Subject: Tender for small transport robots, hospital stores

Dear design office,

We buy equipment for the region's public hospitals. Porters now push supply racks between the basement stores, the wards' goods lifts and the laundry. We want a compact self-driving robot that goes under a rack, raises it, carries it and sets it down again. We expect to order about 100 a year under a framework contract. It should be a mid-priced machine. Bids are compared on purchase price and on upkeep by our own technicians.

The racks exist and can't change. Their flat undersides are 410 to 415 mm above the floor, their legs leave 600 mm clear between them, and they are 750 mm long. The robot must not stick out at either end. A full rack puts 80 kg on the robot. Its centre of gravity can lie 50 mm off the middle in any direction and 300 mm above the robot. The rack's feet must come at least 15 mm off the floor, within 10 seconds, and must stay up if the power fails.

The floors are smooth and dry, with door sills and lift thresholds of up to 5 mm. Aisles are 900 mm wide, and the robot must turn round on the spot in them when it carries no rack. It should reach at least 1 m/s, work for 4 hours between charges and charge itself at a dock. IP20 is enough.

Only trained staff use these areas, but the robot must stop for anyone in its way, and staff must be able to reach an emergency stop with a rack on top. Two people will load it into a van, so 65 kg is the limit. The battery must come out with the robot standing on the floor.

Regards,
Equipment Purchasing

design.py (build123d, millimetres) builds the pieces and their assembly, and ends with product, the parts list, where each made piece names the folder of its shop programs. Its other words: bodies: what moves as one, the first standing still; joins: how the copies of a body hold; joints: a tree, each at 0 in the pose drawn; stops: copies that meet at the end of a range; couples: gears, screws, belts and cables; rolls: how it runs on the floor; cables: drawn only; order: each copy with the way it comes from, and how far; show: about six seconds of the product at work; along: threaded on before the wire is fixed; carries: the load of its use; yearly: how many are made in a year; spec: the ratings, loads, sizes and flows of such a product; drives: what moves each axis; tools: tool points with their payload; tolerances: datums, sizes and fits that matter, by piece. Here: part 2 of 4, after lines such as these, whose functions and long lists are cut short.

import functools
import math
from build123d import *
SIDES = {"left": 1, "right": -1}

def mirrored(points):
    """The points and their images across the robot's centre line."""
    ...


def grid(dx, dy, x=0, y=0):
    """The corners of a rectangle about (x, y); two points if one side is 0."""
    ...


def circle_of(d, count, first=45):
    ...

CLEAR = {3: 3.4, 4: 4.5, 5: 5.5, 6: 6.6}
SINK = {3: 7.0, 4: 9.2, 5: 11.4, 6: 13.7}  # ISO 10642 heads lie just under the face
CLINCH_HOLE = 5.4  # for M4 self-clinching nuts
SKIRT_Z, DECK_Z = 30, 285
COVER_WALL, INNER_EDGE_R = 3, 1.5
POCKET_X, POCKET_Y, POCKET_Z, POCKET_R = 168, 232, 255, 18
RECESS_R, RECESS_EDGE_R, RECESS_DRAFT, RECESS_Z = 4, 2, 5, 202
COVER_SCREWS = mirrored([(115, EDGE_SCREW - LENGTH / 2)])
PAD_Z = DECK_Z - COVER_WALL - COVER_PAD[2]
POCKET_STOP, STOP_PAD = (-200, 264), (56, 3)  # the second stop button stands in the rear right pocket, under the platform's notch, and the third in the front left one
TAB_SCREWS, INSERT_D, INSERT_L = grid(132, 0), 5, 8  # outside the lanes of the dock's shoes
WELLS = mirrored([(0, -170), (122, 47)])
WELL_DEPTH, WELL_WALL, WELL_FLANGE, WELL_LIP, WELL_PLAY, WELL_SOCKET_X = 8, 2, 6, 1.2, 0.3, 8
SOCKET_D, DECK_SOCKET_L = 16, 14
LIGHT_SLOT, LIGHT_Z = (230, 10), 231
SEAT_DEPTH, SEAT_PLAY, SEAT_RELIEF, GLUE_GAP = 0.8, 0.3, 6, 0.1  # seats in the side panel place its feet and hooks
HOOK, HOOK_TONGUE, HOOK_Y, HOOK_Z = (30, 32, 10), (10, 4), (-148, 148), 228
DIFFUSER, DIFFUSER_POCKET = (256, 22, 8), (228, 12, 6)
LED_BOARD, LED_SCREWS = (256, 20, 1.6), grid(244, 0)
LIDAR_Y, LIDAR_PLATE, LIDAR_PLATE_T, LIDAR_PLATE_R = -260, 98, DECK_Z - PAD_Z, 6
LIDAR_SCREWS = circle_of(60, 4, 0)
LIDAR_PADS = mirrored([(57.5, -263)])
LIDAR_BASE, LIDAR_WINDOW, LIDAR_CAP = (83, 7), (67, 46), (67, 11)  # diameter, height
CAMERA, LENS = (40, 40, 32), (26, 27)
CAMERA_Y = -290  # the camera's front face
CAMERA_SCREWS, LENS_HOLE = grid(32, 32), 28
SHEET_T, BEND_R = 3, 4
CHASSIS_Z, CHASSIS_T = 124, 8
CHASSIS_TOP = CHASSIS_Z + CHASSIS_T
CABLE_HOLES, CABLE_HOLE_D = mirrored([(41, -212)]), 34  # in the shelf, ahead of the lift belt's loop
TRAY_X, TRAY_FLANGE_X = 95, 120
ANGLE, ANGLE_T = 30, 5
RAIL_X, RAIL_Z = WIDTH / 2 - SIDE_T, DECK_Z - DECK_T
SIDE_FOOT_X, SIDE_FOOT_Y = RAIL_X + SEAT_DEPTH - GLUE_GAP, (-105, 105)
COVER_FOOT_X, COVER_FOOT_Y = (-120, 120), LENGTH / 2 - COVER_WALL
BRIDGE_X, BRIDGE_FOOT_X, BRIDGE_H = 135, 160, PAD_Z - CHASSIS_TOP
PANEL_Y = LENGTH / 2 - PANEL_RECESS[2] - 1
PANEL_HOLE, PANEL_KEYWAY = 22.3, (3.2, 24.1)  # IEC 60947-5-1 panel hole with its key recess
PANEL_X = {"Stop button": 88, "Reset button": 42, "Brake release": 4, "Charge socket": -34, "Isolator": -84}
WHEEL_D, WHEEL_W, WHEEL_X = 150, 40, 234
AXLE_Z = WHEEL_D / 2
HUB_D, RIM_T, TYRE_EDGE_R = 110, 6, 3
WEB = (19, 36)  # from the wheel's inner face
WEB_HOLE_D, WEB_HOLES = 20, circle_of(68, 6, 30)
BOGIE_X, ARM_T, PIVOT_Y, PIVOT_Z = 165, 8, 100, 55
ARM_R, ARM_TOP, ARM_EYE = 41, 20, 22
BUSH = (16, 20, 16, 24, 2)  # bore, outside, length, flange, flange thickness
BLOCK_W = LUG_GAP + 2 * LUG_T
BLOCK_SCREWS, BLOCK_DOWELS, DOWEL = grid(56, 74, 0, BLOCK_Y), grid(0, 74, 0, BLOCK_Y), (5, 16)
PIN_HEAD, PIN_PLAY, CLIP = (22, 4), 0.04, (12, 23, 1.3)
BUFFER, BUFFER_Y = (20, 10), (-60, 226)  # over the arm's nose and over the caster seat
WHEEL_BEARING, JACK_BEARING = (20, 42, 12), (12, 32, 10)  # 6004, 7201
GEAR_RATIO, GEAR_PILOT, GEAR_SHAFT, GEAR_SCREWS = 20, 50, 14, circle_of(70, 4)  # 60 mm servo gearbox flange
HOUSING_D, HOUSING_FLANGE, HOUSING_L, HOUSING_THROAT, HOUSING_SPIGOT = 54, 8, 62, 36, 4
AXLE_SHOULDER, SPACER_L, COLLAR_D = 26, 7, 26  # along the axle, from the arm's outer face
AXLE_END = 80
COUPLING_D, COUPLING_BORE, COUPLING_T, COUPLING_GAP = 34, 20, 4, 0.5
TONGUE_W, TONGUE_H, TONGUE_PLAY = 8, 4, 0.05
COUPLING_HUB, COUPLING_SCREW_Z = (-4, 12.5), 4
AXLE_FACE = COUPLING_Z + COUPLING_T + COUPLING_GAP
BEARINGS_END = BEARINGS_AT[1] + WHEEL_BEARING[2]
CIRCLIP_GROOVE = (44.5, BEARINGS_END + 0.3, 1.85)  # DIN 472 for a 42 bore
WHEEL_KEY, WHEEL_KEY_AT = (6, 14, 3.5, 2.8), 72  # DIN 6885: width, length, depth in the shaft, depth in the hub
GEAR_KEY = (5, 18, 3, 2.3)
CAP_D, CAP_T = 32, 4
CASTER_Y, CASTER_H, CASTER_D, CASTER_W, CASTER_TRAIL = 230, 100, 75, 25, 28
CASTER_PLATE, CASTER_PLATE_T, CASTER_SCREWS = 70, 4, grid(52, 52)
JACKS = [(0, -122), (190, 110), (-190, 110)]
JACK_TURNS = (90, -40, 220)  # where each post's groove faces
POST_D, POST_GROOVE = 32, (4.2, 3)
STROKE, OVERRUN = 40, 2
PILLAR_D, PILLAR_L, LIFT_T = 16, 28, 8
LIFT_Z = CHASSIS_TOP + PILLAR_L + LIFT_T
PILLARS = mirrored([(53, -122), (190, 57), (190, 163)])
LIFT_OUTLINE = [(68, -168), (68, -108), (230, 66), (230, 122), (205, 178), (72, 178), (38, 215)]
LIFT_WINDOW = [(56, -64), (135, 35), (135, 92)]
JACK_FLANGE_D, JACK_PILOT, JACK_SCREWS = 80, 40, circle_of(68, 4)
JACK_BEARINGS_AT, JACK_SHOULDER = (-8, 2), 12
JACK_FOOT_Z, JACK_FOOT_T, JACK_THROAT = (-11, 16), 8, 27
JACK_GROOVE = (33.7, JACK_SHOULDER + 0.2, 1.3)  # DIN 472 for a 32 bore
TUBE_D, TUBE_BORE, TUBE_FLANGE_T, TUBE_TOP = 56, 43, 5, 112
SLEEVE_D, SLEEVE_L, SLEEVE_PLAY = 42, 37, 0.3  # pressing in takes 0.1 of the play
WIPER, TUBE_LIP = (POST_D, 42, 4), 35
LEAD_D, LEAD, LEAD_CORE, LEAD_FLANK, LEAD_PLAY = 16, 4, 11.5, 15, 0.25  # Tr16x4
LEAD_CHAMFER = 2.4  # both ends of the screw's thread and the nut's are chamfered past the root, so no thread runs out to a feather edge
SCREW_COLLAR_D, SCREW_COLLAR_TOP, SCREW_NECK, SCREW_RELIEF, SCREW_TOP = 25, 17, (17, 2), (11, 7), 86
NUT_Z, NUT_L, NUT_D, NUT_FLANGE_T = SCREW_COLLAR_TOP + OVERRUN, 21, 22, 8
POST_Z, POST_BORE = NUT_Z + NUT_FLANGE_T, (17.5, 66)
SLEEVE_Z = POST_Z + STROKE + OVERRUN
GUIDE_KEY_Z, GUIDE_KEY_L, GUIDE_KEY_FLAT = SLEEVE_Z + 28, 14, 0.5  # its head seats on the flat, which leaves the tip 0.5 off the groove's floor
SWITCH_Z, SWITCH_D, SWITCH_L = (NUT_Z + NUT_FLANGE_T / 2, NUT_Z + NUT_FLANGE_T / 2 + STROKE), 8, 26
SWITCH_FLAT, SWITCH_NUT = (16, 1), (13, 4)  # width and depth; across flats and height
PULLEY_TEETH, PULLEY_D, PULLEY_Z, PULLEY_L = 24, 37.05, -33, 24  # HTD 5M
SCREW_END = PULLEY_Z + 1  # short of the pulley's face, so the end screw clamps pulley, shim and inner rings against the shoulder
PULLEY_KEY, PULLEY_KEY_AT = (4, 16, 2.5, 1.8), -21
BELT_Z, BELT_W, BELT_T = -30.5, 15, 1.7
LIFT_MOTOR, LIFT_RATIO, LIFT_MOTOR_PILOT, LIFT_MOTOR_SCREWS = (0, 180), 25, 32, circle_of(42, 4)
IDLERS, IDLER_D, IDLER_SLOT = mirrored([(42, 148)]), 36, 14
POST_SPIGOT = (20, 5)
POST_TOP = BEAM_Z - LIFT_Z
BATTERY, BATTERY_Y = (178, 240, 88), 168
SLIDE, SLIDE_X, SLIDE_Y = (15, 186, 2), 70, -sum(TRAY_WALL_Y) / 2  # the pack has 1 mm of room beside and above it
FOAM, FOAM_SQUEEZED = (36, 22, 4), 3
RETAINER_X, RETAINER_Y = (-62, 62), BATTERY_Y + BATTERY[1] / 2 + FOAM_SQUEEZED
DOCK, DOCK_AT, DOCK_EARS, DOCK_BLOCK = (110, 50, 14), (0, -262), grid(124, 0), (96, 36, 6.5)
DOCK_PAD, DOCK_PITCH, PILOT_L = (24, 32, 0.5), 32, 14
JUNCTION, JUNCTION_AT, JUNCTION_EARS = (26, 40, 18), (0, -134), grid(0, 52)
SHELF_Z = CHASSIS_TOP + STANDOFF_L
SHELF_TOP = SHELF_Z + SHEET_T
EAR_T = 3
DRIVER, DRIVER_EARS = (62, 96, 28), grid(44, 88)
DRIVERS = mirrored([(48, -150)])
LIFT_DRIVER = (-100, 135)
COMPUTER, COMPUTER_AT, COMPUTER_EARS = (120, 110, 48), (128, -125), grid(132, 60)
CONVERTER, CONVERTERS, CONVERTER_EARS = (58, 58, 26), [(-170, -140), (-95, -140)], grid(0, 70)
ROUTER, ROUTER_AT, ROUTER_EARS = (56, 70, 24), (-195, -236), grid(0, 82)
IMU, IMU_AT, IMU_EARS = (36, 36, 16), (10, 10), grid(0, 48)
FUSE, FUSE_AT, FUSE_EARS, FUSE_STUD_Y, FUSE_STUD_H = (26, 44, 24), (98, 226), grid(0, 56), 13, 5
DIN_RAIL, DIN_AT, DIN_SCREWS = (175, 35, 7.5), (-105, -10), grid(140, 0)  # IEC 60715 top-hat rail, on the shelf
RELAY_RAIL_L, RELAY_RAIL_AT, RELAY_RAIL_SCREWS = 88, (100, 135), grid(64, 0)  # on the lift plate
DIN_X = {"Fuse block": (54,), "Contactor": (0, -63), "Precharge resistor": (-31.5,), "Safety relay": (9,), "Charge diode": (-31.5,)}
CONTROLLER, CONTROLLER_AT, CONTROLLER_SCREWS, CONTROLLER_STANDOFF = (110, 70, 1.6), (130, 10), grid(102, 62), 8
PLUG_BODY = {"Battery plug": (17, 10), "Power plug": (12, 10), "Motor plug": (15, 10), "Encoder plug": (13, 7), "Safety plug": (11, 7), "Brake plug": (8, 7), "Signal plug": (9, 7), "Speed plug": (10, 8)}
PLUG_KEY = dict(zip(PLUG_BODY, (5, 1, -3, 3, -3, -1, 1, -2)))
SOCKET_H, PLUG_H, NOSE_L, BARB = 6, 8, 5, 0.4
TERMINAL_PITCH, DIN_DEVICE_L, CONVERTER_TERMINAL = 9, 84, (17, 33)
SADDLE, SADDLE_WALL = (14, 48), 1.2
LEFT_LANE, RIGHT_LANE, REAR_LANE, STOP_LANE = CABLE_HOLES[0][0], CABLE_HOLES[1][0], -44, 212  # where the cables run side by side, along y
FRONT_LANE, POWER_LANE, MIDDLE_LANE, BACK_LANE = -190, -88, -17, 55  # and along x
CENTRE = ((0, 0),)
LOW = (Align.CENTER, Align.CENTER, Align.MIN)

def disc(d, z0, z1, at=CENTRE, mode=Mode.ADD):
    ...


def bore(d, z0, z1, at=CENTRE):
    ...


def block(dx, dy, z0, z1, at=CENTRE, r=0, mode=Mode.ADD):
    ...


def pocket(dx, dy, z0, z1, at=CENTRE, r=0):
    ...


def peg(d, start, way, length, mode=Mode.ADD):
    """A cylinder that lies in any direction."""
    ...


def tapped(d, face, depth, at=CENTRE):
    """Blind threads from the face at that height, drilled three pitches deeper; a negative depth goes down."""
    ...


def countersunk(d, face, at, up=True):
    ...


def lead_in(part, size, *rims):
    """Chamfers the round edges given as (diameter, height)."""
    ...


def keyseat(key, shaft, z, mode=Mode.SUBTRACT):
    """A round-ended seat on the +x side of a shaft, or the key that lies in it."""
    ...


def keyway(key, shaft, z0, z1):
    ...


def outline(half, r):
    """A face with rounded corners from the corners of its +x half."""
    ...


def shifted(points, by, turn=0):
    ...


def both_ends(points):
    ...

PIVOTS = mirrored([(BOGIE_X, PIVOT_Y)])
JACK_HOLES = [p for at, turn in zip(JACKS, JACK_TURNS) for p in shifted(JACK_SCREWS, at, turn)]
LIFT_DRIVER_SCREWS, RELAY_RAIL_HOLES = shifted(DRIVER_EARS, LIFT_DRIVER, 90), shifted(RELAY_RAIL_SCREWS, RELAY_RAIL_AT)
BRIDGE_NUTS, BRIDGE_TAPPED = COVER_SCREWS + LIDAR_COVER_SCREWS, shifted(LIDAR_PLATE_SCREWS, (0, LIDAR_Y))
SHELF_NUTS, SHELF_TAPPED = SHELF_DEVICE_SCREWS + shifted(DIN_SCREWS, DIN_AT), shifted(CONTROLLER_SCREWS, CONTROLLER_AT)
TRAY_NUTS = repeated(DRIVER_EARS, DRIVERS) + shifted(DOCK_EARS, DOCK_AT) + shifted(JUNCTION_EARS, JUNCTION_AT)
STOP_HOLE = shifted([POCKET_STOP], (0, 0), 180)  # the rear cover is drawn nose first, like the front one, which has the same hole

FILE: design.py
# Wheel drive. Heights count along the axle from the arm's outer face.
def make_bearing_housing():
    seat, (groove_d, groove_z, groove_w) = WHEEL_BEARING[1], CIRCLIP_GROOVE
    with BuildPart() as housing:
        disc(GEAR_PILOT - 0.04, -HOUSING_SPIGOT, 0)
        disc(2 * ARM_R, 0, HOUSING_FLANGE)
        disc(HOUSING_D, 0, HOUSING_L)
        bore(HOUSING_THROAT, -HOUSING_SPIGOT, HOUSING_L)
        bore(seat, AXLE_SHOULDER, HOUSING_L)
        lead_in(housing, 0.6, (GEAR_PILOT, -HOUSING_SPIGOT), (seat, HOUSING_L), (HOUSING_D, HOUSING_L), (2 * ARM_R, HOUSING_FLANGE))
        bore(groove_d, groove_z, groove_z + groove_w)
        bore(CLEAR[5], 0, HOUSING_FLANGE, GEAR_SCREWS)
    return housing.part


END_THREAD = 14


def make_stub_axle():
    d, collar = WHEEL_BEARING[0], AXLE_SHOULDER - 1
    with BuildPart() as axle:
        disc(COUPLING_D, AXLE_FACE, collar)
        disc(COLLAR_D, collar, AXLE_SHOULDER)
        disc(d + 0.01, AXLE_SHOULDER, BEARINGS_END)  # k6 bearing seats
        disc(d - 0.03, BEARINGS_END, AXLE_END)
        lead_in(axle, 0.5, (COUPLING_D, AXLE_FACE), (d, AXLE_END))
        bore(COUPLING_BORE, AXLE_FACE, AXLE_FACE + TONGUE_H + 1)
        pocket(COUPLING_D, TONGUE_W, AXLE_FACE, AXLE_FACE + TONGUE_H)
        keyseat(WHEEL_KEY, d, WHEEL_KEY_AT)
        tapped(5, AXLE_END, -END_THREAD)
    return axle.part


def make_coupling_hub():
    back, face = COUPLING_HUB
    with BuildPart() as hub:
        disc(COUPLING_D, back, face)
        bore(GEAR_SHAFT, back, face)
        lead_in(hub, 0.5, (COUPLING_D, back), (GEAR_SHAFT, back))
        keyway(GEAR_KEY, GEAR_SHAFT, back, face)
        pocket(TONGUE_W, COUPLING_D, face - TONGUE_H, face)
        peg(4, (0, 0, COUPLING_SCREW_Z), (1, 0, 0), COUPLING_D, Mode.SUBTRACT)
    return hub.part


def make_coupling_disc():
    """A ring with a tongue across each face, square to each other. It runs greased."""
    width, top = TONGUE_W - TONGUE_PLAY, COUPLING_T + TONGUE_H
    side = (width + COUPLING_D) / 2
    with BuildPart() as ring:
        disc(COUPLING_D, -TONGUE_H, top)
        bore(COUPLING_BORE, -TONGUE_H, top)
        pocket(COUPLING_D, COUPLING_D, -TONGUE_H, 0, grid(2 * side, 0))
        pocket(COUPLING_D, COUPLING_D, COUPLING_T, top, grid(0, 2 * side))
        tips = [e for e in ring.edges().filter_by(GeomType.LINE) if e.center().Z in (-TONGUE_H, top)]
        chamfer(tips, 0.5)
    return ring.part


def make_axle_spacer():
    with BuildPart() as spacer:
        disc(COLLAR_D, 0, SPACER_L)
        bore(WHEEL_BEARING[0] + 0.15, 0, SPACER_L)
    return spacer.part


def make_wheel_hub():
    d, rim = WHEEL_BEARING[0], HUB_D - 2 * RIM_T
    with BuildPart() as hub:
        disc(HUB_D, 0, WHEEL_W)
        bore(rim, 0, WEB[0])
        bore(rim, WEB[1], WHEEL_W)
        bore(d, *WEB)
        lead_in(hub, 0.6, (d, WEB[0]), (rim, 0), (rim, WHEEL_W))
        bore(WEB_HOLE_D, *WEB, WEB_HOLES)
        keyway(WHEEL_KEY, d, *WEB)
    return hub.part


def make_tyre():
    with BuildPart() as tyre:
        disc(WHEEL_D, 0, WHEEL_W)
        fillet(tyre.edges().filter_by(GeomType.CIRCLE), TYRE_EDGE_R)
        bore(HUB_D, 0, WHEEL_W)
    return tyre.part


def make_wheel_cap():
    with BuildPart() as cap:
        disc(CAP_D, 0, CAP_T)
        lead_in(cap, 1, (CAP_D, CAP_T))
        countersunk(5, CAP_T, CENTRE)
    return cap.part


# Lift
def make_lift_plate():
    with BuildPart() as plate:
        with BuildSketch():
            add(outline(LIFT_OUTLINE, 12))
            add(outline(LIFT_WINDOW, 12), mode=Mode.SUBTRACT)
            with Locations(*IDLERS):
                SlotOverall(IDLER_SLOT, CLEAR[6], rotation=90, mode=Mode.SUBTRACT)
        extrude(amount=LIFT_T)
        bore(JACK_PILOT, 0, LIFT_T, JACKS)
        bore(LIFT_MOTOR_PILOT, 0, LIFT_T, [LIFT_MOTOR])
        lead_in(plate, 0.5, (JACK_PILOT, LIFT_T))
        bore(CLEAR[6], 0, LIFT_T, PILLARS)
        bore(5, 0, LIFT_T, JACK_HOLES)
        bore(4, 0, LIFT_T, LIFT_DRIVER_SCREWS + RELAY_RAIL_HOLES)
        countersunk(4, 0, shifted(LIFT_MOTOR_SCREWS, LIFT_MOTOR), up=False)
    return plate.part


def make_lift_pillar():
    with BuildPart() as pillar:
        disc(PILLAR_D, 0, PILLAR_L)
        lead_in(pillar, 0.5, (PILLAR_D, PILLAR_L))
        bore(6, 0, PILLAR_L)
    return pillar.part


def make_jack_foot():
    (bottom, top), seat, (groove_d, groove_z, groove_w) = JACK_FOOT_Z, JACK_BEARING[1], JACK_GROOVE
    with BuildPart() as foot:
        disc(JACK_PILOT - 0.05, bottom, 0)
        disc(JACK_FLANGE_D, 0, JACK_FOOT_T)
        disc(TUBE_BORE - 0.05, 0, top)
        bore(JACK_THROAT, bottom, top)
        bore(seat, JACK_BEARINGS_AT[0], top)  # H7
        lead_in(foot, 0.5, (JACK_PILOT, bottom), (TUBE_BORE, top), (seat, top))
        bore(groove_d, groove_z, groove_z + groove_w)
        bore(CLEAR[5], 0, JACK_FOOT_T, JACK_SCREWS)
    return foot.part


def make_jack_tube():
    with BuildPart() as tube:
        disc(JACK_FLANGE_D, JACK_FOOT_T, JACK_FOOT_T + TUBE_FLANGE_T)
        disc(TUBE_D, JACK_FOOT_T, TUBE_TOP)
        bore(TUBE_LIP, JACK_FOOT_T, TUBE_TOP)
        bore(TUBE_BORE, JACK_FOOT_T, SLEEVE_Z)
        bore(SLEEVE_D, SLEEVE_Z, SLEEVE_Z + SLEEVE_L)
        bore(WIPER[1], TUBE_TOP - WIPER[2], TUBE_TOP)
        lead_in(tube, 0.6, (TUBE_BORE, JACK_FOOT_T), (TUBE_D, TUBE_TOP), (WIPER[1], TUBE_TOP))
        with Locations((0, 0, SLEEVE_Z)):
            Cone(TUBE_BORE / 2, SLEEVE_D / 2, 1, align=LOW, mode=Mode.SUBTRACT)
        bore(CLEAR[5], JACK_FOOT_T, JACK_FOOT_T + TUBE_FLANGE_T, JACK_SCREWS)
        for d, z in ((6, GUIDE_KEY_Z), *((SWITCH_D, z) for z in SWITCH_Z)):
            peg(d, (0, 0, z), (1, 0, 0), TUBE_D, Mode.SUBTRACT)
        with BuildSketch(Plane.YZ.offset(TUBE_D / 2 - SWITCH_FLAT[1])):
            with Locations((0, sum(SWITCH_Z) / 2)):
                SlotCenterToCenter(STROKE, SWITCH_FLAT[0], rotation=90)
        extrude(amount=SWITCH_FLAT[1] + 1, mode=Mode.SUBTRACT)
        peg(SWITCH_FLAT[0], (TUBE_D / 2 - GUIDE_KEY_FLAT, 0, GUIDE_KEY_Z), (1, 0, 0), GUIDE_KEY_FLAT + 1, Mode.SUBTRACT)
    return tube.part


SLEEVE_KEY_HOLE = 11  # the sleeve may be pressed in 7 degrees off either way


def make_guide_sleeve():
    with BuildPart() as sleeve:
        disc(SLEEVE_D + 0.08, 0, SLEEVE_L)
        bore(POST_D + SLEEVE_PLAY, 0, SLEEVE_L)
        lead_in(sleeve, 0.6, (SLEEVE_D, SLEEVE_L), (POST_D + SLEEVE_PLAY, 0))
        peg(SLEEVE_KEY_HOLE, (0, 0, GUIDE_KEY_Z - SLEEVE_Z), (1, 0, 0), SLEEVE_D, Mode.SUBTRACT)
    return sleeve.part


def groove_width(r, root):
    """Width of the trapezoidal thread's groove at radius r, in the screw or the nut by where its root lies."""
    pitch_r = LEAD_D / 2 - LEAD / 4
    return LEAD / 2 + 0.1 + 2 * math.copysign(1, pitch_r - root) * (r - pitch_r) * math.tan(math.radians(LEAD_FLANK))


def thread_groove(root, mouth, z, turns):
    """Cuts a right-hand groove that starts on the +x side at height z."""
    corners = [(r, z + s * groove_width(r, root) / 2) for r, s in ((root, -1), (mouth, -1), (mouth, 1), (root, 1))]
    section = Face(Wire.make_polygon([(r, 0, h) for r, h in corners]))
    turn = Solid.sweep(section, Wire([Edge.make_helix(LEAD, LEAD, root, (0, 0, z))]), is_frenet=True)
    for k in range(turns):
        add(Pos(0, 0, k * LEAD) * turn, mode=Mode.SUBTRACT, clean=False)


THREAD_Z, SHAFT_THREAD = SCREW_COLLAR_TOP + SCREW_RELIEF[1], 11
GROOVE_Z = THREAD_Z - LEAD / 2


def make_lift_screw():
    d = JACK_BEARING[0]
    with BuildPart() as screw:
        disc(d - 0.03, SCREW_END, JACK_BEARINGS_AT[0])
        disc(d + 0.01, JACK_BEARINGS_AT[0], JACK_SHOULDER)  # k6 bearing seats
        disc(SCREW_NECK[0], JACK_SHOULDER, SCREW_COLLAR_TOP)
        disc(SCREW_COLLAR_D, JACK_SHOULDER + SCREW_NECK[1], SCREW_COLLAR_TOP)
        disc(SCREW_RELIEF[0], SCREW_COLLAR_TOP, THREAD_Z)
        disc(LEAD_D, THREAD_Z, SCREW_TOP)
        lead_in(screw, 0.5, (d, SCREW_END))
        lead_in(screw, LEAD_CHAMFER, (LEAD_D, THREAD_Z), (LEAD_D, SCREW_TOP))
        keyseat(PULLEY_KEY, d, PULLEY_KEY_AT)
        tapped(5, SCREW_END, SHAFT_THREAD)
        thread_groove(LEAD_CORE / 2, LEAD_D / 2 + 0.3, GROOVE_Z, math.ceil((SCREW_TOP - GROOVE_Z) / LEAD) + 1)
    return screw.part


def make_lift_nut():
    top = NUT_Z + NUT_L
    with BuildPart() as nut:
        disc(TUBE_BORE - 0.2, NUT_Z, POST_Z)
        disc(NUT_D + 0.05, NUT_Z, top)
        bore(LEAD_D - LEAD, NUT_Z, top)
        lead_in(nut, 0.5, (NUT_D, top), (TUBE_BORE - 0.2, NUT_Z), (TUBE_BORE - 0.2, POST_Z))
        lead_in(nut, LEAD_CHAMFER, (LEAD_D - LEAD, NUT_Z), (LEAD_D - LEAD, top))
        thread_groove(LEAD_D / 2 + LEAD_PLAY, (LEAD_D - LEAD) / 2 - 0.3, GROOVE_Z - 1.5 * LEAD, NUT_L // LEAD + 2)
    return nut.part


POST_SEAT, POST_THREAD = NUT_L - NUT_FLANGE_T + 1, 18
GROOVE_FOOT, GROOVE_R = POST_Z + POST_SEAT, 1.5  # the wall round the pressed nut stays whole


def make_post():
    (width, depth), top = POST_GROOVE, POST_TOP + POST_SPIGOT[1]
    with BuildPart() as post:
        disc(POST_D, POST_Z, POST_TOP)
        disc(POST_SPIGOT[0], POST_TOP, top)
        bore(POST_BORE[0], POST_Z, POST_Z + POST_BORE[1])
        bore(NUT_D, POST_Z, POST_Z + POST_SEAT)
        lead_in(post, 0.8, (POST_D, POST_TOP), (POST_SPIGOT[0], top), (NUT_D, POST_Z))
        with BuildSketch(Plane.YZ.offset(POST_D / 2 - depth)):
            with Locations((0, GROOVE_FOOT)):
                RectangleRounded(width, top - GROOVE_FOOT, GROOVE_R, align=(Align.CENTER, Align.MIN))
        extrude(amount=depth + 1, mode=Mode.SUBTRACT)
        tapped(6, top, -POST_THREAD)
    return post.part


def make_controller_board():
    with BuildPart() as board:
        block(*CONTROLLER[:2], 0, CONTROLLER[2])
        bore(3.2, 0, CONTROLLER[2], CONTROLLER_SCREWS)
    return board.part


# Bought parts
SET_SCREW_L = 6


def hex_prism(across, z0, z1, mode=Mode.ADD):
    with BuildSketch(Plane.XY.offset(z0)) as plan:
        RegularPolygon(across / 2, 6, major_radius=False)
    extrude(plan.sketch, z1 - z0, mode=mode)


@functools.cache
def make_screw(standard, d, length):
    with BuildPart() as screw:
        disc(d, -length, 0)
        lead_in(screw, 0.1 * d, (d, -length))
        if standard == "ISO4762":
            head, top, key = {3: 5.5, 4: 7, 5: 8.5, 6: 10}[d], d, {3: 2.5, 4: 3, 5: 4, 6: 5}[d]
            disc(head, 0, top)
            lead_in(screw, 0.1 * d, (head, top))
        elif standard == "ISO7380":
            top, key = 0.55 * d, d / 2 + 0.5
            disc(1.9 * d, 0, top)
            fillet(screw.edges().sort_by(Axis.Z)[-1], 0.45 * d)
        else:
            top, key = 0, d / 2 + 0.5
            with Locations((0, 0, -0.62 * d)):
                Cone(d / 2, 1.12 * d, 0.62 * d, align=LOW)
        hex_prism(key, top - 0.42 * d, top, Mode.SUBTRACT)
    return screw.part


def make_ring(inside, outside, height):
    with BuildPart() as ring:
        disc(outside, 0, height)
        bore(inside, 0, height)
    return ring.part


def make_inner_ring(bearing):
    d, outside, width = bearing
    return make_ring(d, d + 0.32 * (outside - d), width)


def make_outer_ring(bearing):
    d, outside, width = bearing
    with BuildPart() as ring:
        disc(outside, 0, width)
        lead_in(ring, 0.3, (outside, 0), (outside, width))
        bore(d + 0.32 * (outside - d) + 0.1, 0, width)
        bore(d + 0.7 * (outside - d), 0, 0.5)
        bore(d + 0.7 * (outside - d), width - 0.5, width)
    return ring.part


def make_insert():
    with BuildPart() as insert:
        disc(INSERT_D, -INSERT_L, 0)
        bore(4, -INSERT_L, 0)
    return insert.part


def make_clinch_nut():
    with BuildPart() as nut:
        disc(7.9, 0, 2)
        disc(CLINCH_HOLE, -0.9, 0)
        bore(4, -0.9, 2)
    return nut.part


def make_foam():
    with BuildPart() as pad:
        block(*FOAM[:2], 0, FOAM[2])
    return pad.part


def make_battery_slide():
    with BuildPart() as strip:
        block(*SLIDE[:2], 0, SLIDE[2])
        chamfer(strip.edges().filter_by(Axis.X).group_by(Axis.Z)[-1], 6, 1.5, reference=strip.faces().sort_by(Axis.Z)[-1])
    return strip.part


def make_set_screw():
    with BuildPart() as screw:
        disc(4, -SET_SCREW_L, 0)
        hex_prism(2, -2, 0, Mode.SUBTRACT)
    return screw.part


def make_dowel():
    with BuildPart() as dowel:
        disc(DOWEL[0], 0, DOWEL[1])
        lead_in(dowel, 0.5, (DOWEL[0], 0), (DOWEL[0], DOWEL[1]))
    return dowel.part


def make_key(key, shaft, z):
    with BuildPart() as piece:
        keyseat(key, shaft, z, Mode.ADD)
    return piece.part


def make_bush():
    inside, outside, length, flange, flange_t = BUSH
    with BuildPart() as bush:
        disc(flange, 0, flange_t)
        disc(outside + 0.045, flange_t - length, 0)  # s7
        bore(inside + 0.03, flange_t - length, flange_t)
        lead_in(bush, 0.5, (outside, flange_t - length), (inside, flange_t))
    return bush.part


def make_e_clip():
    with BuildPart() as clip:
        disc(CLIP[1], 0, CLIP[2])
        bore(CLIP[0], 0, CLIP[2])
        pocket(CLIP[1], CLIP[0] - 1.7, 0, CLIP[2], [(CLIP[1] / 2, 0)])
    return clip.part


def make_circlip(groove):
    d, _, width = groove
    with BuildPart() as clip:
        disc(d, 0, width - 0.1)
        bore(0.83 * d, 0, width - 0.1, [(0.5, 0)])
        pocket(d / 2, d / 5, 0, width, [(d / 2, 0)])
    return clip.part


def make_buffer():
    with BuildPart() as buffer:
        disc(BUFFER[0], -BUFFER[1], 0)
        disc(6, 0, CHASSIS_T)
    return buffer.part


def make_grommet(thickness):
    with BuildPart() as grommet:
        disc(CABLE_HOLE_D + 4, -1.5, 0)
        disc(CABLE_HOLE_D, 0, thickness)
        disc(CABLE_HOLE_D + 4, thickness, thickness + 1.5)
        bore(CABLE_HOLE_D - 4, -1.5, thickness + 1.5)
    return grommet.part


def make_standoff(d, across, length, stud):
    with BuildPart() as standoff:
        hex_prism(across, 0, length)
        disc(d, -stud, 0)
        bore(d, length - 2 * d, length)
    return standoff.part


# The gearmotors, from their mounting faces: ends of gearbox, motor, brake and encoder
GEARMOTOR, LIFT_GEARMOTOR = (-58, -116, -139, -155), (46, 94, 108)
GEAR_SHAFT_L, SUN_Z, ROTOR_D = 29, -30, 30
LIFT_SUN_Z, LIFT_ROTOR_D = 22, 26

# Sockets on the bought units: the plug that goes in, where it stands, and the way it faces
HEAVY, POWER, MOTOR, ENCODER, SAFETY, BRAKE, SIGNAL, SPEED = PLUG_BODY
BARREL_D, BARREL_L, PANEL_NUT = 22, 30, (27, 4)
UP, DOWN, FRONT, REAR, TO_LEFT, TO_RIGHT = (0, 0, 1), (0, 0, -1), (0, -1, 0), (0, 1, 0), (1, 0, 0), (-1, 0, 0)

SOCKETS = {
    "Drive motor stator": {"motor": (MOTOR, (0, 30, -90), REAR)},
    "Drive brake": {"brake": (BRAKE, (0, 28, -128), REAR)},
    "Drive encoder": {"encoder": (ENCODER, (0, 22, -146), REAR)},
    "Lift motor stator": {"motor": (MOTOR, (-28.5, 0, 65), TO_RIGHT)},
    "Lift encoder": {"encoder": (ENCODER, (-20, 0, 101), TO_RIGHT)},
    "Motor driver": {name: (kind, (x, y, DRIVER[2]), UP) for name, kind, x, y in (
        ("CAN 1", SIGNAL, -22, -28), ("supply", POWER, 0, -28), ("CAN 2", SIGNAL, 22, -28), ("enable 1", SAFETY, -22, -8), ("enable 2", SAFETY, 22, -8),
        ("encoder", ENCODER, 0, 10), ("speed", SPEED, 22, 10), ("motor", MOTOR, 0, 28))},
    "Brake junction": {name: (BRAKE, (x, y, JUNCTION[2]), UP) for name, x, y in (("left", 6, 12), ("right", -6, 12), ("feed", 0, -10))},
    "Dock contacts": {"charge": (POWER, (0, 0, DOCK[2]), UP)},
    "Deck socket": {"lead": (SIGNAL, (0, 0, -DECK_SOCKET_L), DOWN)},
    "Deck power socket": {"lead": (POWER, (0, 0, -DECK_SOCKET_L), DOWN)},
    "Computer": {**{name: (SIGNAL, (x, -COMPUTER[1] / 2, 22), FRONT) for name, x in (("service", -52), ("camera", -35), ("lidar", -18), ("router", 52))},
                 **{name: (SIGNAL, (x, COMPUTER[1] / 2, 22), REAR) for name, x in (("inertial", -42), ("top module", 2), ("serial", 35))},
                 "supply": (POWER, (-COMPUTER[0] / 2, -45, 17), TO_RIGHT)},
    "Radio router": {"network": (SIGNAL, (-15, 14, ROUTER[2]), UP)},
    "Inertial unit": {"data": (SIGNAL, (0, -8, IMU[2]), UP), "supply": (SIGNAL, (0, 8, IMU[2]), UP)},
    "Camera": {"data": (SIGNAL, (0, 0, -CAMERA[2]), DOWN)},
    "Lidar base": {"network": (SIGNAL, (0, -4.5, 0), DOWN), "field": (SAFETY, (0, 4.5, 0), DOWN)},
    **dict.fromkeys(("Stop button", "Low stop button"), {"contacts": (SAFETY, (0, 0, -BARREL_L), DOWN)}),
    "Battery": {name: (kind, (x, BATTERY[1] / 2 + 10, 76), UP) for name, kind, x in (
        ("charge", POWER, 24), ("load", HEAVY, 6), ("data", SIGNAL, -24))},
}


def plug_nose(kind, play, mode):
    """The nose below a socket's mouth, with its key on one side and its latch's barb on the other."""
    dx, dy = (size - 3 for size in PLUG_BODY[kind])
    for size, centre in (((dx, dy, NOSE_L), (0, 0, -NOSE_L / 2)), ((1.5, 1.2, NOSE_L), (PLUG_KEY[kind], dy / 2, -NOSE_L / 2)), ((3, 2 * BARB, 1.5), (0, -dy / 2, 0.75 - NOSE_L))):
        with Locations(centre):
            Box(*[s + play for s in size], mode=mode)


def mouth_of(unit, socket):
    _, foot, way = SOCKETS[unit][socket]
    return Location(Plane(Vector(*foot) + Vector(*way) * SOCKET_H, z_dir=way))


def add_sockets(unit):
    for socket, (kind, _, _) in SOCKETS[unit].items():
        with Locations(mouth_of(unit, socket)):
            Box(*PLUG_BODY[kind], SOCKET_H + 1, align=(Align.CENTER, Align.CENTER, Align.MAX))
            plug_nose(kind, 0.1, Mode.SUBTRACT)


def make_plug(kind):
    with BuildPart() as plug:
        block(*PLUG_BODY[kind], 0, PLUG_H, r=1)
        plug_nose(kind, 0, Mode.ADD)
    return plug.part


def make_wire_saddle():
    """Cables run through it along y."""
    width, height = SADDLE
    with BuildPart() as saddle:
        block(width, 4, 0, height)
        fillet(saddle.edges().filter_by(Axis.Y).group_by(Axis.Z)[-1], 2)
        pocket(width - 2 * SADDLE_WALL, 4, 0, height - SADDLE_WALL)
        pocket(0.8, 4, 0, height)
        block(width, width, 0, SADDLE_WALL, r=2)
    return saddle.part


def make_drive_gearbox():
    with BuildPart() as case:
        block(60, 60, -12, 0, r=5)
        disc(59, GEARMOTOR[0], 0)
        block(60, 60, GEARMOTOR[0], GEARMOTOR[0] + 10, r=5)
        disc(GEAR_PILOT - 0.03, 0, 3)
        bore(20.1, GEARMOTOR[0], 3)
        bore(44, SUN_Z - 10, -14)
        bore(5, -12, 0, GEAR_SCREWS)
    return case.part


def make_drive_output():
    with BuildPart() as output:
        disc(GEAR_SHAFT - 0.02, 0, GEAR_SHAFT_L)
        lead_in(output, 0.5, (GEAR_SHAFT, GEAR_SHAFT_L))
        disc(20, -15, 4)
        disc(42, SUN_Z, -14.1)
        keyseat(GEAR_KEY, GEAR_SHAFT, 17, Mode.ADD)
    return output.part


def make_drive_motor():
    with BuildPart() as stator:
        block(60, 60, GEARMOTOR[1], GEARMOTOR[0], r=9)
        add_sockets("Drive motor stator")
        bore(ROTOR_D + 1, GEARMOTOR[1] + 7, GEARMOTOR[0] - 7)
        bore(8.1, GEARMOTOR[1], GEARMOTOR[0])
    return stator.part


def make_drive_rotor():
    with BuildPart() as rotor:
        disc(8, GEARMOTOR[3] + 4, SUN_Z - 0.5)
        disc(14, SUN_Z - 9, SUN_Z - 0.5)
        disc(ROTOR_D, GEARMOTOR[1] + 7.1, GEARMOTOR[0] - 7.1)
    return rotor.part


def make_drive_brake():
    with BuildPart() as brake:
        disc(56, GEARMOTOR[2], GEARMOTOR[1])
        add_sockets("Drive brake")
        bore(8.2, GEARMOTOR[2], GEARMOTOR[1])
    return brake.part


def make_drive_encoder():
    with BuildPart() as encoder:
        disc(44, GEARMOTOR[3], GEARMOTOR[2])
        fillet(encoder.edges().sort_by(Axis.Z)[0], 3)
        add_sockets("Drive encoder")
        bore(8.4, GEARMOTOR[3] + 3, GEARMOTOR[2])
    return encoder.part


CASTER_AXLE, FORK_W, FORK_T, CROWN_D, CROWN_Z = 8, 28, 3, 46, 82


def make_caster_plate():
    with BuildPart() as plate:
        block(CASTER_PLATE, CASTER_PLATE, CASTER_H - CASTER_PLATE_T, CASTER_H, r=6)
        disc(CROWN_D + 4, CROWN_Z + 8, CASTER_H)
        disc(12, CROWN_Z - 0.1, CASTER_H)
        disc(18, CROWN_Z - 3, CROWN_Z - 0.1)
        bore(CLEAR[6], 0, CASTER_H, CASTER_SCREWS)
    return plate.part


def make_caster_fork():
    axle = (CASTER_TRAIL, CASTER_D / 2)
    with BuildPart() as fork:
        with BuildSketch(Plane.YZ):
            Polygon((-15, CROWN_Z), (axle[0] - 9, axle[1] - 8), (axle[0] + 10, axle[1] - 8), (axle[0] + 10, axle[1] + 14), (15, CROWN_Z), align=None)
        extrude(amount=FORK_W / 2 + FORK_T, both=True)
        pocket(FORK_W, 100, 0, CROWN_Z)
        disc(CROWN_D, CROWN_Z, CROWN_Z + 8)
        bore(12.1, CROWN_Z, CROWN_Z + 8)
        peg(CASTER_AXLE, (-FORK_W / 2, *axle), (1, 0, 0), FORK_W)
        for side in (1, -1):
            peg(13, (side * (CASTER_W / 2 + 0.1), *axle), (side, 0, 0), 8)
    return fork.part


def make_caster_wheel():
    with BuildPart() as wheel:
        disc(CASTER_D, -CASTER_W / 2, CASTER_W / 2)
        fillet(wheel.edges().filter_by(GeomType.CIRCLE), 5)
        for z in (-CASTER_W / 2, CASTER_W / 2 - 4):
            bore(52, z, z + 4)
            disc(24, z, z + 4)
        bore(CASTER_AXLE + 0.1, -CASTER_W / 2, CASTER_W / 2)
    return wheel.part


def make_pulley():
    top, d = PULLEY_Z + PULLEY_L, JACK_BEARING[0]
    with BuildPart() as pulley:
        disc(PULLEY_D, PULLEY_Z, top - 4)
        bore(3.2, PULLEY_Z, top, circle_of(PULLEY_D - 1.1, PULLEY_TEETH))
        disc(42, PULLEY_Z, PULLEY_Z + 1.5)
        disc(42, top - 5.5, top - 4)
        disc(22, PULLEY_Z, top)
        bore(d, PULLEY_Z, top)
        keyway(PULLEY_KEY, d, PULLEY_Z, top)
    return pulley.part


def belt_line(out):
    """The belt's path, out from its toothed side, anticlockwise; it runs round the idlers on its back."""
    on_pulley, on_idler = PULLEY_D / 2 + out, out - IDLER_D / 2 - BELT_T
    wheels = [(JACKS[0], on_pulley), (JACKS[1], on_pulley), (IDLERS[0], on_idler), (LIFT_MOTOR, on_pulley), (IDLERS[1], on_idler), (JACKS[2], on_pulley)]
    runs = []
    for (a, ra), (b, rb) in zip(wheels, wheels[1:] + wheels[:1]):
        span = Vector(*b) - Vector(*a)
        right = span.normalized().rotate(Axis.Z, -90 + math.degrees(math.asin((ra - rb) / span.length)))
        runs.append((Vector(*a) + right * ra, Vector(*b) + right * rb))
    arcs = [Edge.make_tangent_arc(b, b - a, c) for (a, b), (c, _) in zip(runs, runs[1:] + runs[:1])]
    return Wire([Edge.make_line(a, b) for a, b in runs] + arcs)


def make_belt():
    with BuildPart() as belt:
        extrude(Face(belt_line(BELT_T), [belt_line(0)]), BELT_W, dir=(0, 0, 1))
    return belt.part


def make_idler_hub():
    with BuildPart() as hub:
        disc(18, PULLEY_Z + 20.1, -LIFT_T)
        disc(12, PULLEY_Z - 1, -LIFT_T)
        disc(18, PULLEY_Z - 1.5, PULLEY_Z - 0.1)
        bore(6, -LIFT_T - 15, -LIFT_T)
    return hub.part


def make_lift_gearbox():
    with BuildPart() as case:
        disc(LIFT_MOTOR_PILOT - 0.05, -2, 0)
        disc(52, 0, LIFT_GEARMOTOR[0])
        bore(16.1, -2, LIFT_GEARMOTOR[0])
        bore(34, 8, LIFT_SUN_Z + 12)
        bore(4, 0, 11, LIFT_MOTOR_SCREWS)
    return case.part


def make_lift_output():
    d = JACK_BEARING[0]
    with BuildPart() as output:
        disc(d - 0.02, SCREW_END, 0)
        disc(16, PULLEY_Z + PULLEY_L, LIFT_SUN_Z)
        disc(32, 8.1, LIFT_SUN_Z)
        keyseat(PULLEY_KEY, d, PULLEY_KEY_AT, Mode.ADD)
        bore(5, SCREW_END, SCREW_END + SHAFT_THREAD)
    return output.part


def make_lift_motor():
    gearbox, motor, _ = LIFT_GEARMOTOR
    with BuildPart() as stator:
        block(57, 57, gearbox, motor, r=9)
        add_sockets("Lift motor stator")
        bore(LIFT_ROTOR_D + 1, gearbox + 7, motor - 7)
        bore(8.1, gearbox, motor)
    return stator.part


def make_lift_rotor():
    gearbox, motor, encoder = LIFT_GEARMOTOR
    with BuildPart() as rotor:
        disc(8, LIFT_SUN_Z + 0.5, encoder - 4)
        disc(12, LIFT_SUN_Z + 0.5, LIFT_SUN_Z + 10)
        disc(LIFT_ROTOR_D, gearbox + 7.1, motor - 7.1)
    return rotor.part


def make_lift_encoder():
    _, motor, top = LIFT_GEARMOTOR
    with BuildPart() as encoder:
        disc(40, motor, top)
        fillet(encoder.edges().sort_by(Axis.Z)[-1], 3)
        add_sockets("Lift encoder")
        bore(8.4, motor, top - 3)
    return encoder.part


def make_guide_key():
    with BuildPart() as key:
        disc(10, 0, 6)
        disc(6, 3.25 - GUIDE_KEY_L, 0)
        disc(4, -GUIDE_KEY_L, 0)
        hex_prism(5, 3, 6, Mode.SUBTRACT)
    return key.part


def make_limit_switch():
    with BuildPart() as switch:
        disc(SWITCH_D, 0, SWITCH_L - 4)
        disc(6, 0, SWITCH_L)
    return switch.part


def make_lidar_base():
    with BuildPart() as base:
        disc(LIDAR_BASE[0], 0, LIDAR_BASE[1])
        lead_in(base, 0.8, LIDAR_BASE)
        add_sockets("Lidar base")
        bore(3, 0, 6, LIDAR_SCREWS)
    return base.part


def make_lidar_window():
    with BuildPart() as window:
        disc(LIDAR_WINDOW[0], 0, LIDAR_WINDOW[1])
    return window.part


def make_lidar_cap():
    with BuildPart() as cap:
        disc(LIDAR_CAP[0], 0, LIDAR_CAP[1])
        fillet(cap.edges().sort_by(Axis.Z)[-1], LIDAR_CAP[1] - 0.5)
    return cap.part


def make_camera():
    with BuildPart() as camera:
        block(*CAMERA[:2], -CAMERA[2], 0, r=3)
        disc(LENS[0], 0, LENS[1])
        lead_in(camera, 1.5, LENS)
        bore(15, LENS[1] - 3, LENS[1])
        with Locations((0, 0, LENS[1] - 10)):
            Sphere(9)
        add_sockets("Camera")
        bore(3, -9, 0, CAMERA_SCREWS)
    return camera.part


def eared_box(size, ears):
    """A housing on a base plate that reaches past its screw holes."""
    dx, dy, height = size
    reach = [2 * max(abs(p[k]) for p in ears) + 10 for k in (0, 1)]
    block(dx, dy, 0, height, r=3)
    block(max(reach[0], 16), max(reach[1], 16), 0, EAR_T, r=3)
    bore(CLEAR[4], 0, EAR_T, ears)


def fins(size, count):
    dx, dy, height = size
    pocket(dx / count / 2, dy, height - 8, height, [((k + 0.5 - (count - 1) / 2) * dx / count, 0) for k in range(count - 1)])


def make_motor_driver():
    dx, dy, height = DRIVER
    with BuildPart() as driver:
        block(dx, dy, 0, EAR_T, r=3)
        block(dx, dy - 18, 0, height, r=2)
        bore(CLEAR[4], 0, EAR_T, DRIVER_EARS)
        add_sockets("Motor driver")
    return driver.part


def make_computer():
    with BuildPart() as computer:
        eared_box(COMPUTER, COMPUTER_EARS)
        fins(COMPUTER, 12)
        add_sockets("Computer")
    return computer.part


def make_converter():
    with BuildPart() as converter:
        eared_box(CONVERTER, CONVERTER_EARS)
        fins(CONVERTER, 8)
        block(16, 2 * CONVERTER_TERMINAL[1], 4, 18, [(CONVERTER_TERMINAL[0], 0)])
    return converter.part


def make_router():
    with BuildPart() as router:
        eared_box(ROUTER, ROUTER_EARS)
        disc(9, ROUTER[2], 100, grid(30, 0, 0, -24))
        add_sockets("Radio router")
    return router.part


def make_inertial_unit():
    with BuildPart() as unit:
        eared_box(IMU, IMU_EARS)
        add_sockets("Inertial unit")
    return unit.part


def make_main_fuse():
    with BuildPart() as holder:
        eared_box(FUSE, FUSE_EARS)
        disc(12, FUSE[2], FUSE[2] + FUSE_STUD_H, grid(0, 2 * FUSE_STUD_Y))
    return holder.part


def make_battery():
    dx, dy, height = BATTERY
    with BuildPart() as pack:
        block(dx, dy, 0, height)
        fillet(pack.edges().filter_by(Axis.Y), 5)
        block(64, 24, 50, 76, [(0, dy / 2 + 10)], 3)
        add_sockets("Battery")
        block(76, 40, 20, 28, [(0, dy / 2 + 8)], 8)  # handle
        pocket(62, 21, 20, 28, [(0, dy / 2 + 10.5)], 2)
    return pack.part


def make_dock_contacts():
    """Its pads look down through the tray at the dock's sprung shoes. The short one in the middle is the pilot, which makes last and breaks first."""
    (dx, dy, drop), (width, length, proud) = DOCK_BLOCK, DOCK_PAD
    with BuildPart() as unit:
        eared_box(DOCK, DOCK_EARS)
        block(dx, dy, -drop, 0, r=3)
        block(width, length, -drop - proud, 0, grid(2 * DOCK_PITCH, 0), 2)
        block(width, PILOT_L, -drop - proud, 0, [(0, (length - PILOT_L) / 2)], 2)
        chamfer(unit.edges().group_by(Axis.Z)[0], proud - 0.1)
        add_sockets("Dock contacts")
    return unit.part


def make_brake_junction():
    with BuildPart() as unit:
        eared_box(JUNCTION, JUNCTION_EARS)
        add_sockets("Brake junction")
    return unit.part


def make_din_rail(length, holes):
    _, width, height = DIN_RAIL
    with BuildPart() as rail:
        block(length, 27, 0, height)
        block(length, width, height - 1, height)
        pocket(length, 25, 1, height)
        bore(CLEAR[4], 0, 1, holes)
    return rail.part


def make_din_device(width):
    with BuildPart() as device:
        block(width, DIN_DEVICE_L, 3, 42)
        block(width, 45, 42, 62)
        pocket(width, DIN_RAIL[1] + 0.1, DIN_RAIL[2] - 1.1, DIN_RAIL[2])
        pocket(width, DIN_RAIL[1] - 1.2, 0, DIN_RAIL[2])
        bore(4, 38, 42, [((k + 0.5) * TERMINAL_PITCH - width / 2, y) for k in range(width // TERMINAL_PITCH) for y in (-32, 32)])
    return device.part


STOP_HEAD, STOP_H = (40, 13), 48  # the whole head stands clear of the rear face, and above the deck
LOW_STOP_H = 34  # ends under the lidar's window
ISOLATOR, ISOLATOR_NECK, KNOB_SHAFT = (48, 52, 48), 6, (6, 18)


def key_lug(z0, z1):
    """The lug on a switch's neck that stands in the panel's key recess."""
    reach = PANEL_KEYWAY[1] - PANEL_HOLE / 2 - 0.3
    block(PANEL_KEYWAY[0] - 0.3, reach, z0, z1, [(0, -reach / 2)])


def make_stop_button(height=STOP_H):
    with BuildPart() as button:
        disc(BARREL_D, -BARREL_L, height - STOP_HEAD[1])
        disc(30, 0, height / 2)
        disc(STOP_HEAD[0], height - STOP_HEAD[1], height)
        fillet(button.edges().sort_by(Axis.Z)[-1], 8)
        add_sockets("Stop button")
    return button.part


def make_reset_button():
    with BuildPart() as button:
        disc(BARREL_D, -BARREL_L, 0)
        disc(26, 0, 3)
        disc(17, 3, 5)
    return button.part


def make_brake_release():
    """A key switch, with its key out."""
    with BuildPart() as switch:
        disc(BARREL_D, -BARREL_L, 0)
        key_lug(0.5 - SHEET_T, 0)
        disc(28, 0, 3)
        disc(22, 3, 14)
        pocket(2, 8, -6, 14)
    return switch.part


def make_charge_socket():
    """Its two poles and two pilot contacts lie sunk in the insulator."""
    with BuildPart() as socket:
        disc(BARREL_D, -BARREL_L, 0)
        key_lug(0.5 - SHEET_T, 0)
        disc(28, 0, 3)
        disc(20, 3, 10)
        bore(15, 7, 10)
        bore(2.5, -3, 7, grid(7, 0))
        bore(1.5, -3, 7, grid(0, 8))
    return socket.part


def make_isolator():
    with BuildPart() as switch:
        block(*ISOLATOR[:2], -SHEET_T - ISOLATOR[2], -SHEET_T, r=4)
        disc(BARREL_D, -SHEET_T, ISOLATOR_NECK)
        key_lug(-SHEET_T, -0.5)
        disc(KNOB_SHAFT[0], 0, KNOB_SHAFT[1])
    return switch.part


def make_isolator_knob():
    with BuildPart() as knob:
        disc(36, ISOLATOR_NECK + 0.5, 10)
        block(10, 34, 10, 22, r=3)
        bore(KNOB_SHAFT[0] - 0.02, 0, KNOB_SHAFT[1])
    return knob.part


def make_deck_socket(unit):
    with BuildPart() as socket:
        disc(SOCKET_D, -DECK_SOCKET_L, 0)
        disc(20, 0, 2)
        disc(15, 2, 8)
        fillet(socket.edges().sort_by(Axis.Z)[-1], 3)
        add_sockets(unit)
    return socket.part


def make_nut(d, across, height):
    with BuildPart() as nut:
        hex_prism(across, 0, height)
        bore(d, 0, height)
    return nut.part


# Places
def at(points, z, turn=0):
    return [Pos(x, y, z) * Rot(0, 0, turn) for x, y in points]


def under(points, z):
    return [Pos(x, y, z) * Rot(180, 0, 0) for x, y in points]


def across(side, x, y=0, z=AXLE_Z):
    """A place at x on that side whose z points outward and whose x points up."""
    return Location(Plane((side * x, y, z), x_dir=(0, 0, 1), z_dir=(side, 0, 0)))


def each_of(places, *locals_):
    return [place * local for place in places for local in locals_]


def up(z):
    return Pos(0, 0, z)


LEFT_RIGHT = tuple(SIDES.values())
ENDS = [Rot(0, 0, 0), Rot(0, 0, 180)]
AXLES = [across(s, BOGIE_X + ARM_T / 2) for s in LEFT_RIGHT]
GEARMOTORS = [across(s, BOGIE_X - ARM_T / 2) * Rot(0, 0, 0 if s > 0 else 180) for s in LEFT_RIGHT]  # sockets face forward
WHEELS = [across(s, WHEEL_X - WHEEL_W / 2) for s in LEFT_RIGHT]
PINS = [Location(Plane((s * (BOGIE_X + BLOCK_W / 2), PIVOT_Y, PIVOT_Z), x_dir=UP, z_dir=(-s, 0, 0))) for s in LEFT_RIGHT]
BOSSES = [Pos(x, y, PIVOT_Z) * Rot(0, 90, 0) for x, y in PIVOTS]
JACK_PLACES = [Pos(*xy, LIFT_Z) * Rot(0, 0, turn) for xy, turn in zip(JACKS, JACK_TURNS)]
MOTOR_PLACE = Pos(*LIFT_MOTOR, LIFT_Z)
SIDE_PLACES = [Location(Plane((s * RAIL_X, 0, 0), x_dir=(0, s, 0), z_dir=(s, 0, 0))) for s in LEFT_RIGHT]
LED_PLACES = each_of(SIDE_PLACES, Pos(0, LIGHT_Z, -DIFFUSER[2] - LED_BOARD[2]))
CAMERA_PLACE = Pos(0, CAMERA_Y, RECESS_Z) * Rot(90, 0, 0)
PANEL_PLACES = {name: Pos(x, PANEL_Y, RECESS_Z) * Rot(-90, 0, 0) for name, x in PANEL_X.items()}
SOCKET_PLACES = at(shifted(WELLS, (WELL_SOCKET_X, 0)), RAIL_Z - WELL_DEPTH)
STOP_PLACES = [PANEL_PLACES["Stop button"], Pos(*POCKET_STOP, POCKET_Z)]
LOW_STOP_PLACES = at(STOP_HOLE, POCKET_Z)
STOP_PAD_PLACES = each_of([STOP_PLACES[1], *LOW_STOP_PLACES], up(-COVER_WALL - STOP_PAD[1]))
PANEL_NUT_PLACES = [*[place * up(0 if name == "Isolator" else -SHEET_T - PANEL_NUT[1]) for name, place in PANEL_PLACES.items()], *each_of(STOP_PAD_PLACES, up(-PANEL_NUT[1]))]
COVER_PAD_PLACES = [*at(LIDAR_PADS, PAD_Z, 90), *at(both_ends(COVER_SCREWS), PAD_Z)]
FLOOR_Z, LIDAR_Z = SKIRT_Z + SHEET_T, PAD_Z + LIDAR_PLATE_T
PANEL_FOOT_PLACES = [Pos(s * SIDE_FOOT_X, y, CHASSIS_Z) * Rot(0, 0, 90 - 90 * s) for s in LEFT_RIGHT for y in SIDE_FOOT_Y]
HOOK_PLACES = each_of(SIDE_PLACES, *[Pos(y, HOOK_Z, SEAT_DEPTH - GLUE_GAP - HOOK[2]) for y in HOOK_Y])
# The angle feet hang under the chassis: the battery's stop, the rear cover's two feet, and the battery's two retainers.
FOOT_PLACES = [*at([(0, BATTERY_Y - BATTERY[1] / 2), *[(x, COVER_FOOT_Y) for x in COVER_FOOT_X]], CHASSIS_Z, 90), *at([(x, RETAINER_Y) for x in RETAINER_X], CHASSIS_Z, -90)]
CONTROLLER_Z = SHELF_TOP + CONTROLLER_STANDOFF
ON_RELAY_RAIL = ("Safety relay", "Charge diode")
DIN_RAIL_PLACE, RELAY_RAIL_PLACE = Pos(*DIN_AT, SHELF_TOP), Pos(*RELAY_RAIL_AT, LIFT_Z)
DIN_PLACES = {name: [(RELAY_RAIL_PLACE if name in ON_RELAY_RAIL else DIN_RAIL_PLACE) * Pos(x, 0) for x in xs] for name, xs in DIN_X.items()}
PULLEY_PLACES = [*JACK_PLACES, MOTOR_PLACE]
UNIT_PLACES = {
    **dict.fromkeys(("Drive motor stator", "Drive brake", "Drive encoder"), GEARMOTORS), **dict.fromkeys(("Lift motor stator", "Lift encoder"), [MOTOR_PLACE]),
    "Motor driver": at(DRIVERS, FLOOR_Z) + at([LIFT_DRIVER], LIFT_Z, -90), "Computer": at([COMPUTER_AT], SHELF_TOP), "Radio router": at([ROUTER_AT], CHASSIS_TOP),
    "Inertial unit": at([IMU_AT], SHELF_TOP), "Camera": [CAMERA_PLACE], "Lidar base": at([(0, LIDAR_Y)], LIDAR_Z), "Battery": at([(0, BATTERY_Y)], FLOOR_Z + SLIDE[2]),
    "Brake junction": at([JUNCTION_AT], FLOOR_Z), "Dock contacts": at([DOCK_AT], FLOOR_Z), "Deck socket": SOCKET_PLACES[:2], "Deck power socket": SOCKET_PLACES[2:],
    "Stop button": STOP_PLACES, "Low stop button": LOW_STOP_PLACES}
SPARE_SOCKETS = {("Motor driver", 2): ("enable 1",), ("Motor driver", 3): ("enable 1", "speed")}
PLUGGED = {kind: [(unit, n, socket) for unit, places in UNIT_PLACES.items() for n in range(1, len(places) + 1) for socket, (takes, _, _) in SOCKETS[unit].items()
                  if takes == kind and socket not in SPARE_SOCKETS.get((unit, n), ())] for kind in PLUG_BODY}
SADDLES = {
    "Electronics shelf-1": [*at([(-8, FRONT_LANE), (-100, POWER_LANE), (62, MIDDLE_LANE), (10, BACK_LANE)], SHELF_TOP, 90),
                            *at([(LEFT_LANE, -78), (LEFT_LANE, 30), *mirrored([(LEFT_LANE, -160)]), (STOP_LANE, -60)], SHELF_TOP)],
    "Lift plate-1": at([(REAR_LANE, 115)], LIFT_Z), "Chassis plate-1": at([(-150, 188)], CHASSIS_TOP, 90)}
SIDEWAYS = Rot(0, 90, 0)
SWITCH_PLACES, SWITCH_NUT_PLACES = (each_of(JACK_PLACES[:1], *[Pos(r, 0, z) * SIDEWAYS for z in SWITCH_Z]) for r in (TUBE_BORE / 2 + 0.7, TUBE_D / 2 - SWITCH_FLAT[1]))
CLINCH_NUTS = {"Base tray-1": under(TRAY_NUTS, SKIRT_Z), "Electronics shelf-1": under(SHELF_NUTS, SHELF_Z),
               **{f"End bridge-{n}": each_of([end], *under(nuts, CHASSIS_TOP + BRIDGE_H - SHEET_T)) for n, end, nuts in zip((1, 2), ENDS, (BRIDGE_NUTS, COVER_SCREWS))}}
SLIDE_PLACES = [*at(mirrored([(SLIDE_X, SLIDE_Y)]), FLOOR_Z), *[across(-s, SHEET_T - TRAY_X, SLIDE_Y) for s in LEFT_RIGHT]]
FOAM_PLACES = [Pos(x, RETAINER_Y, CHASSIS_Z - ANGLE / 2 - 2) * Rot(90, 0, 0) for x in RETAINER_X]
WASHER_T, HEAD_SUNK = 1.6, {d: (SINK[d] - 2.24 * d) / 2 for d in SINK}


def sunk(d, points, z):
    return at(points, z - HEAD_SUNK[d])
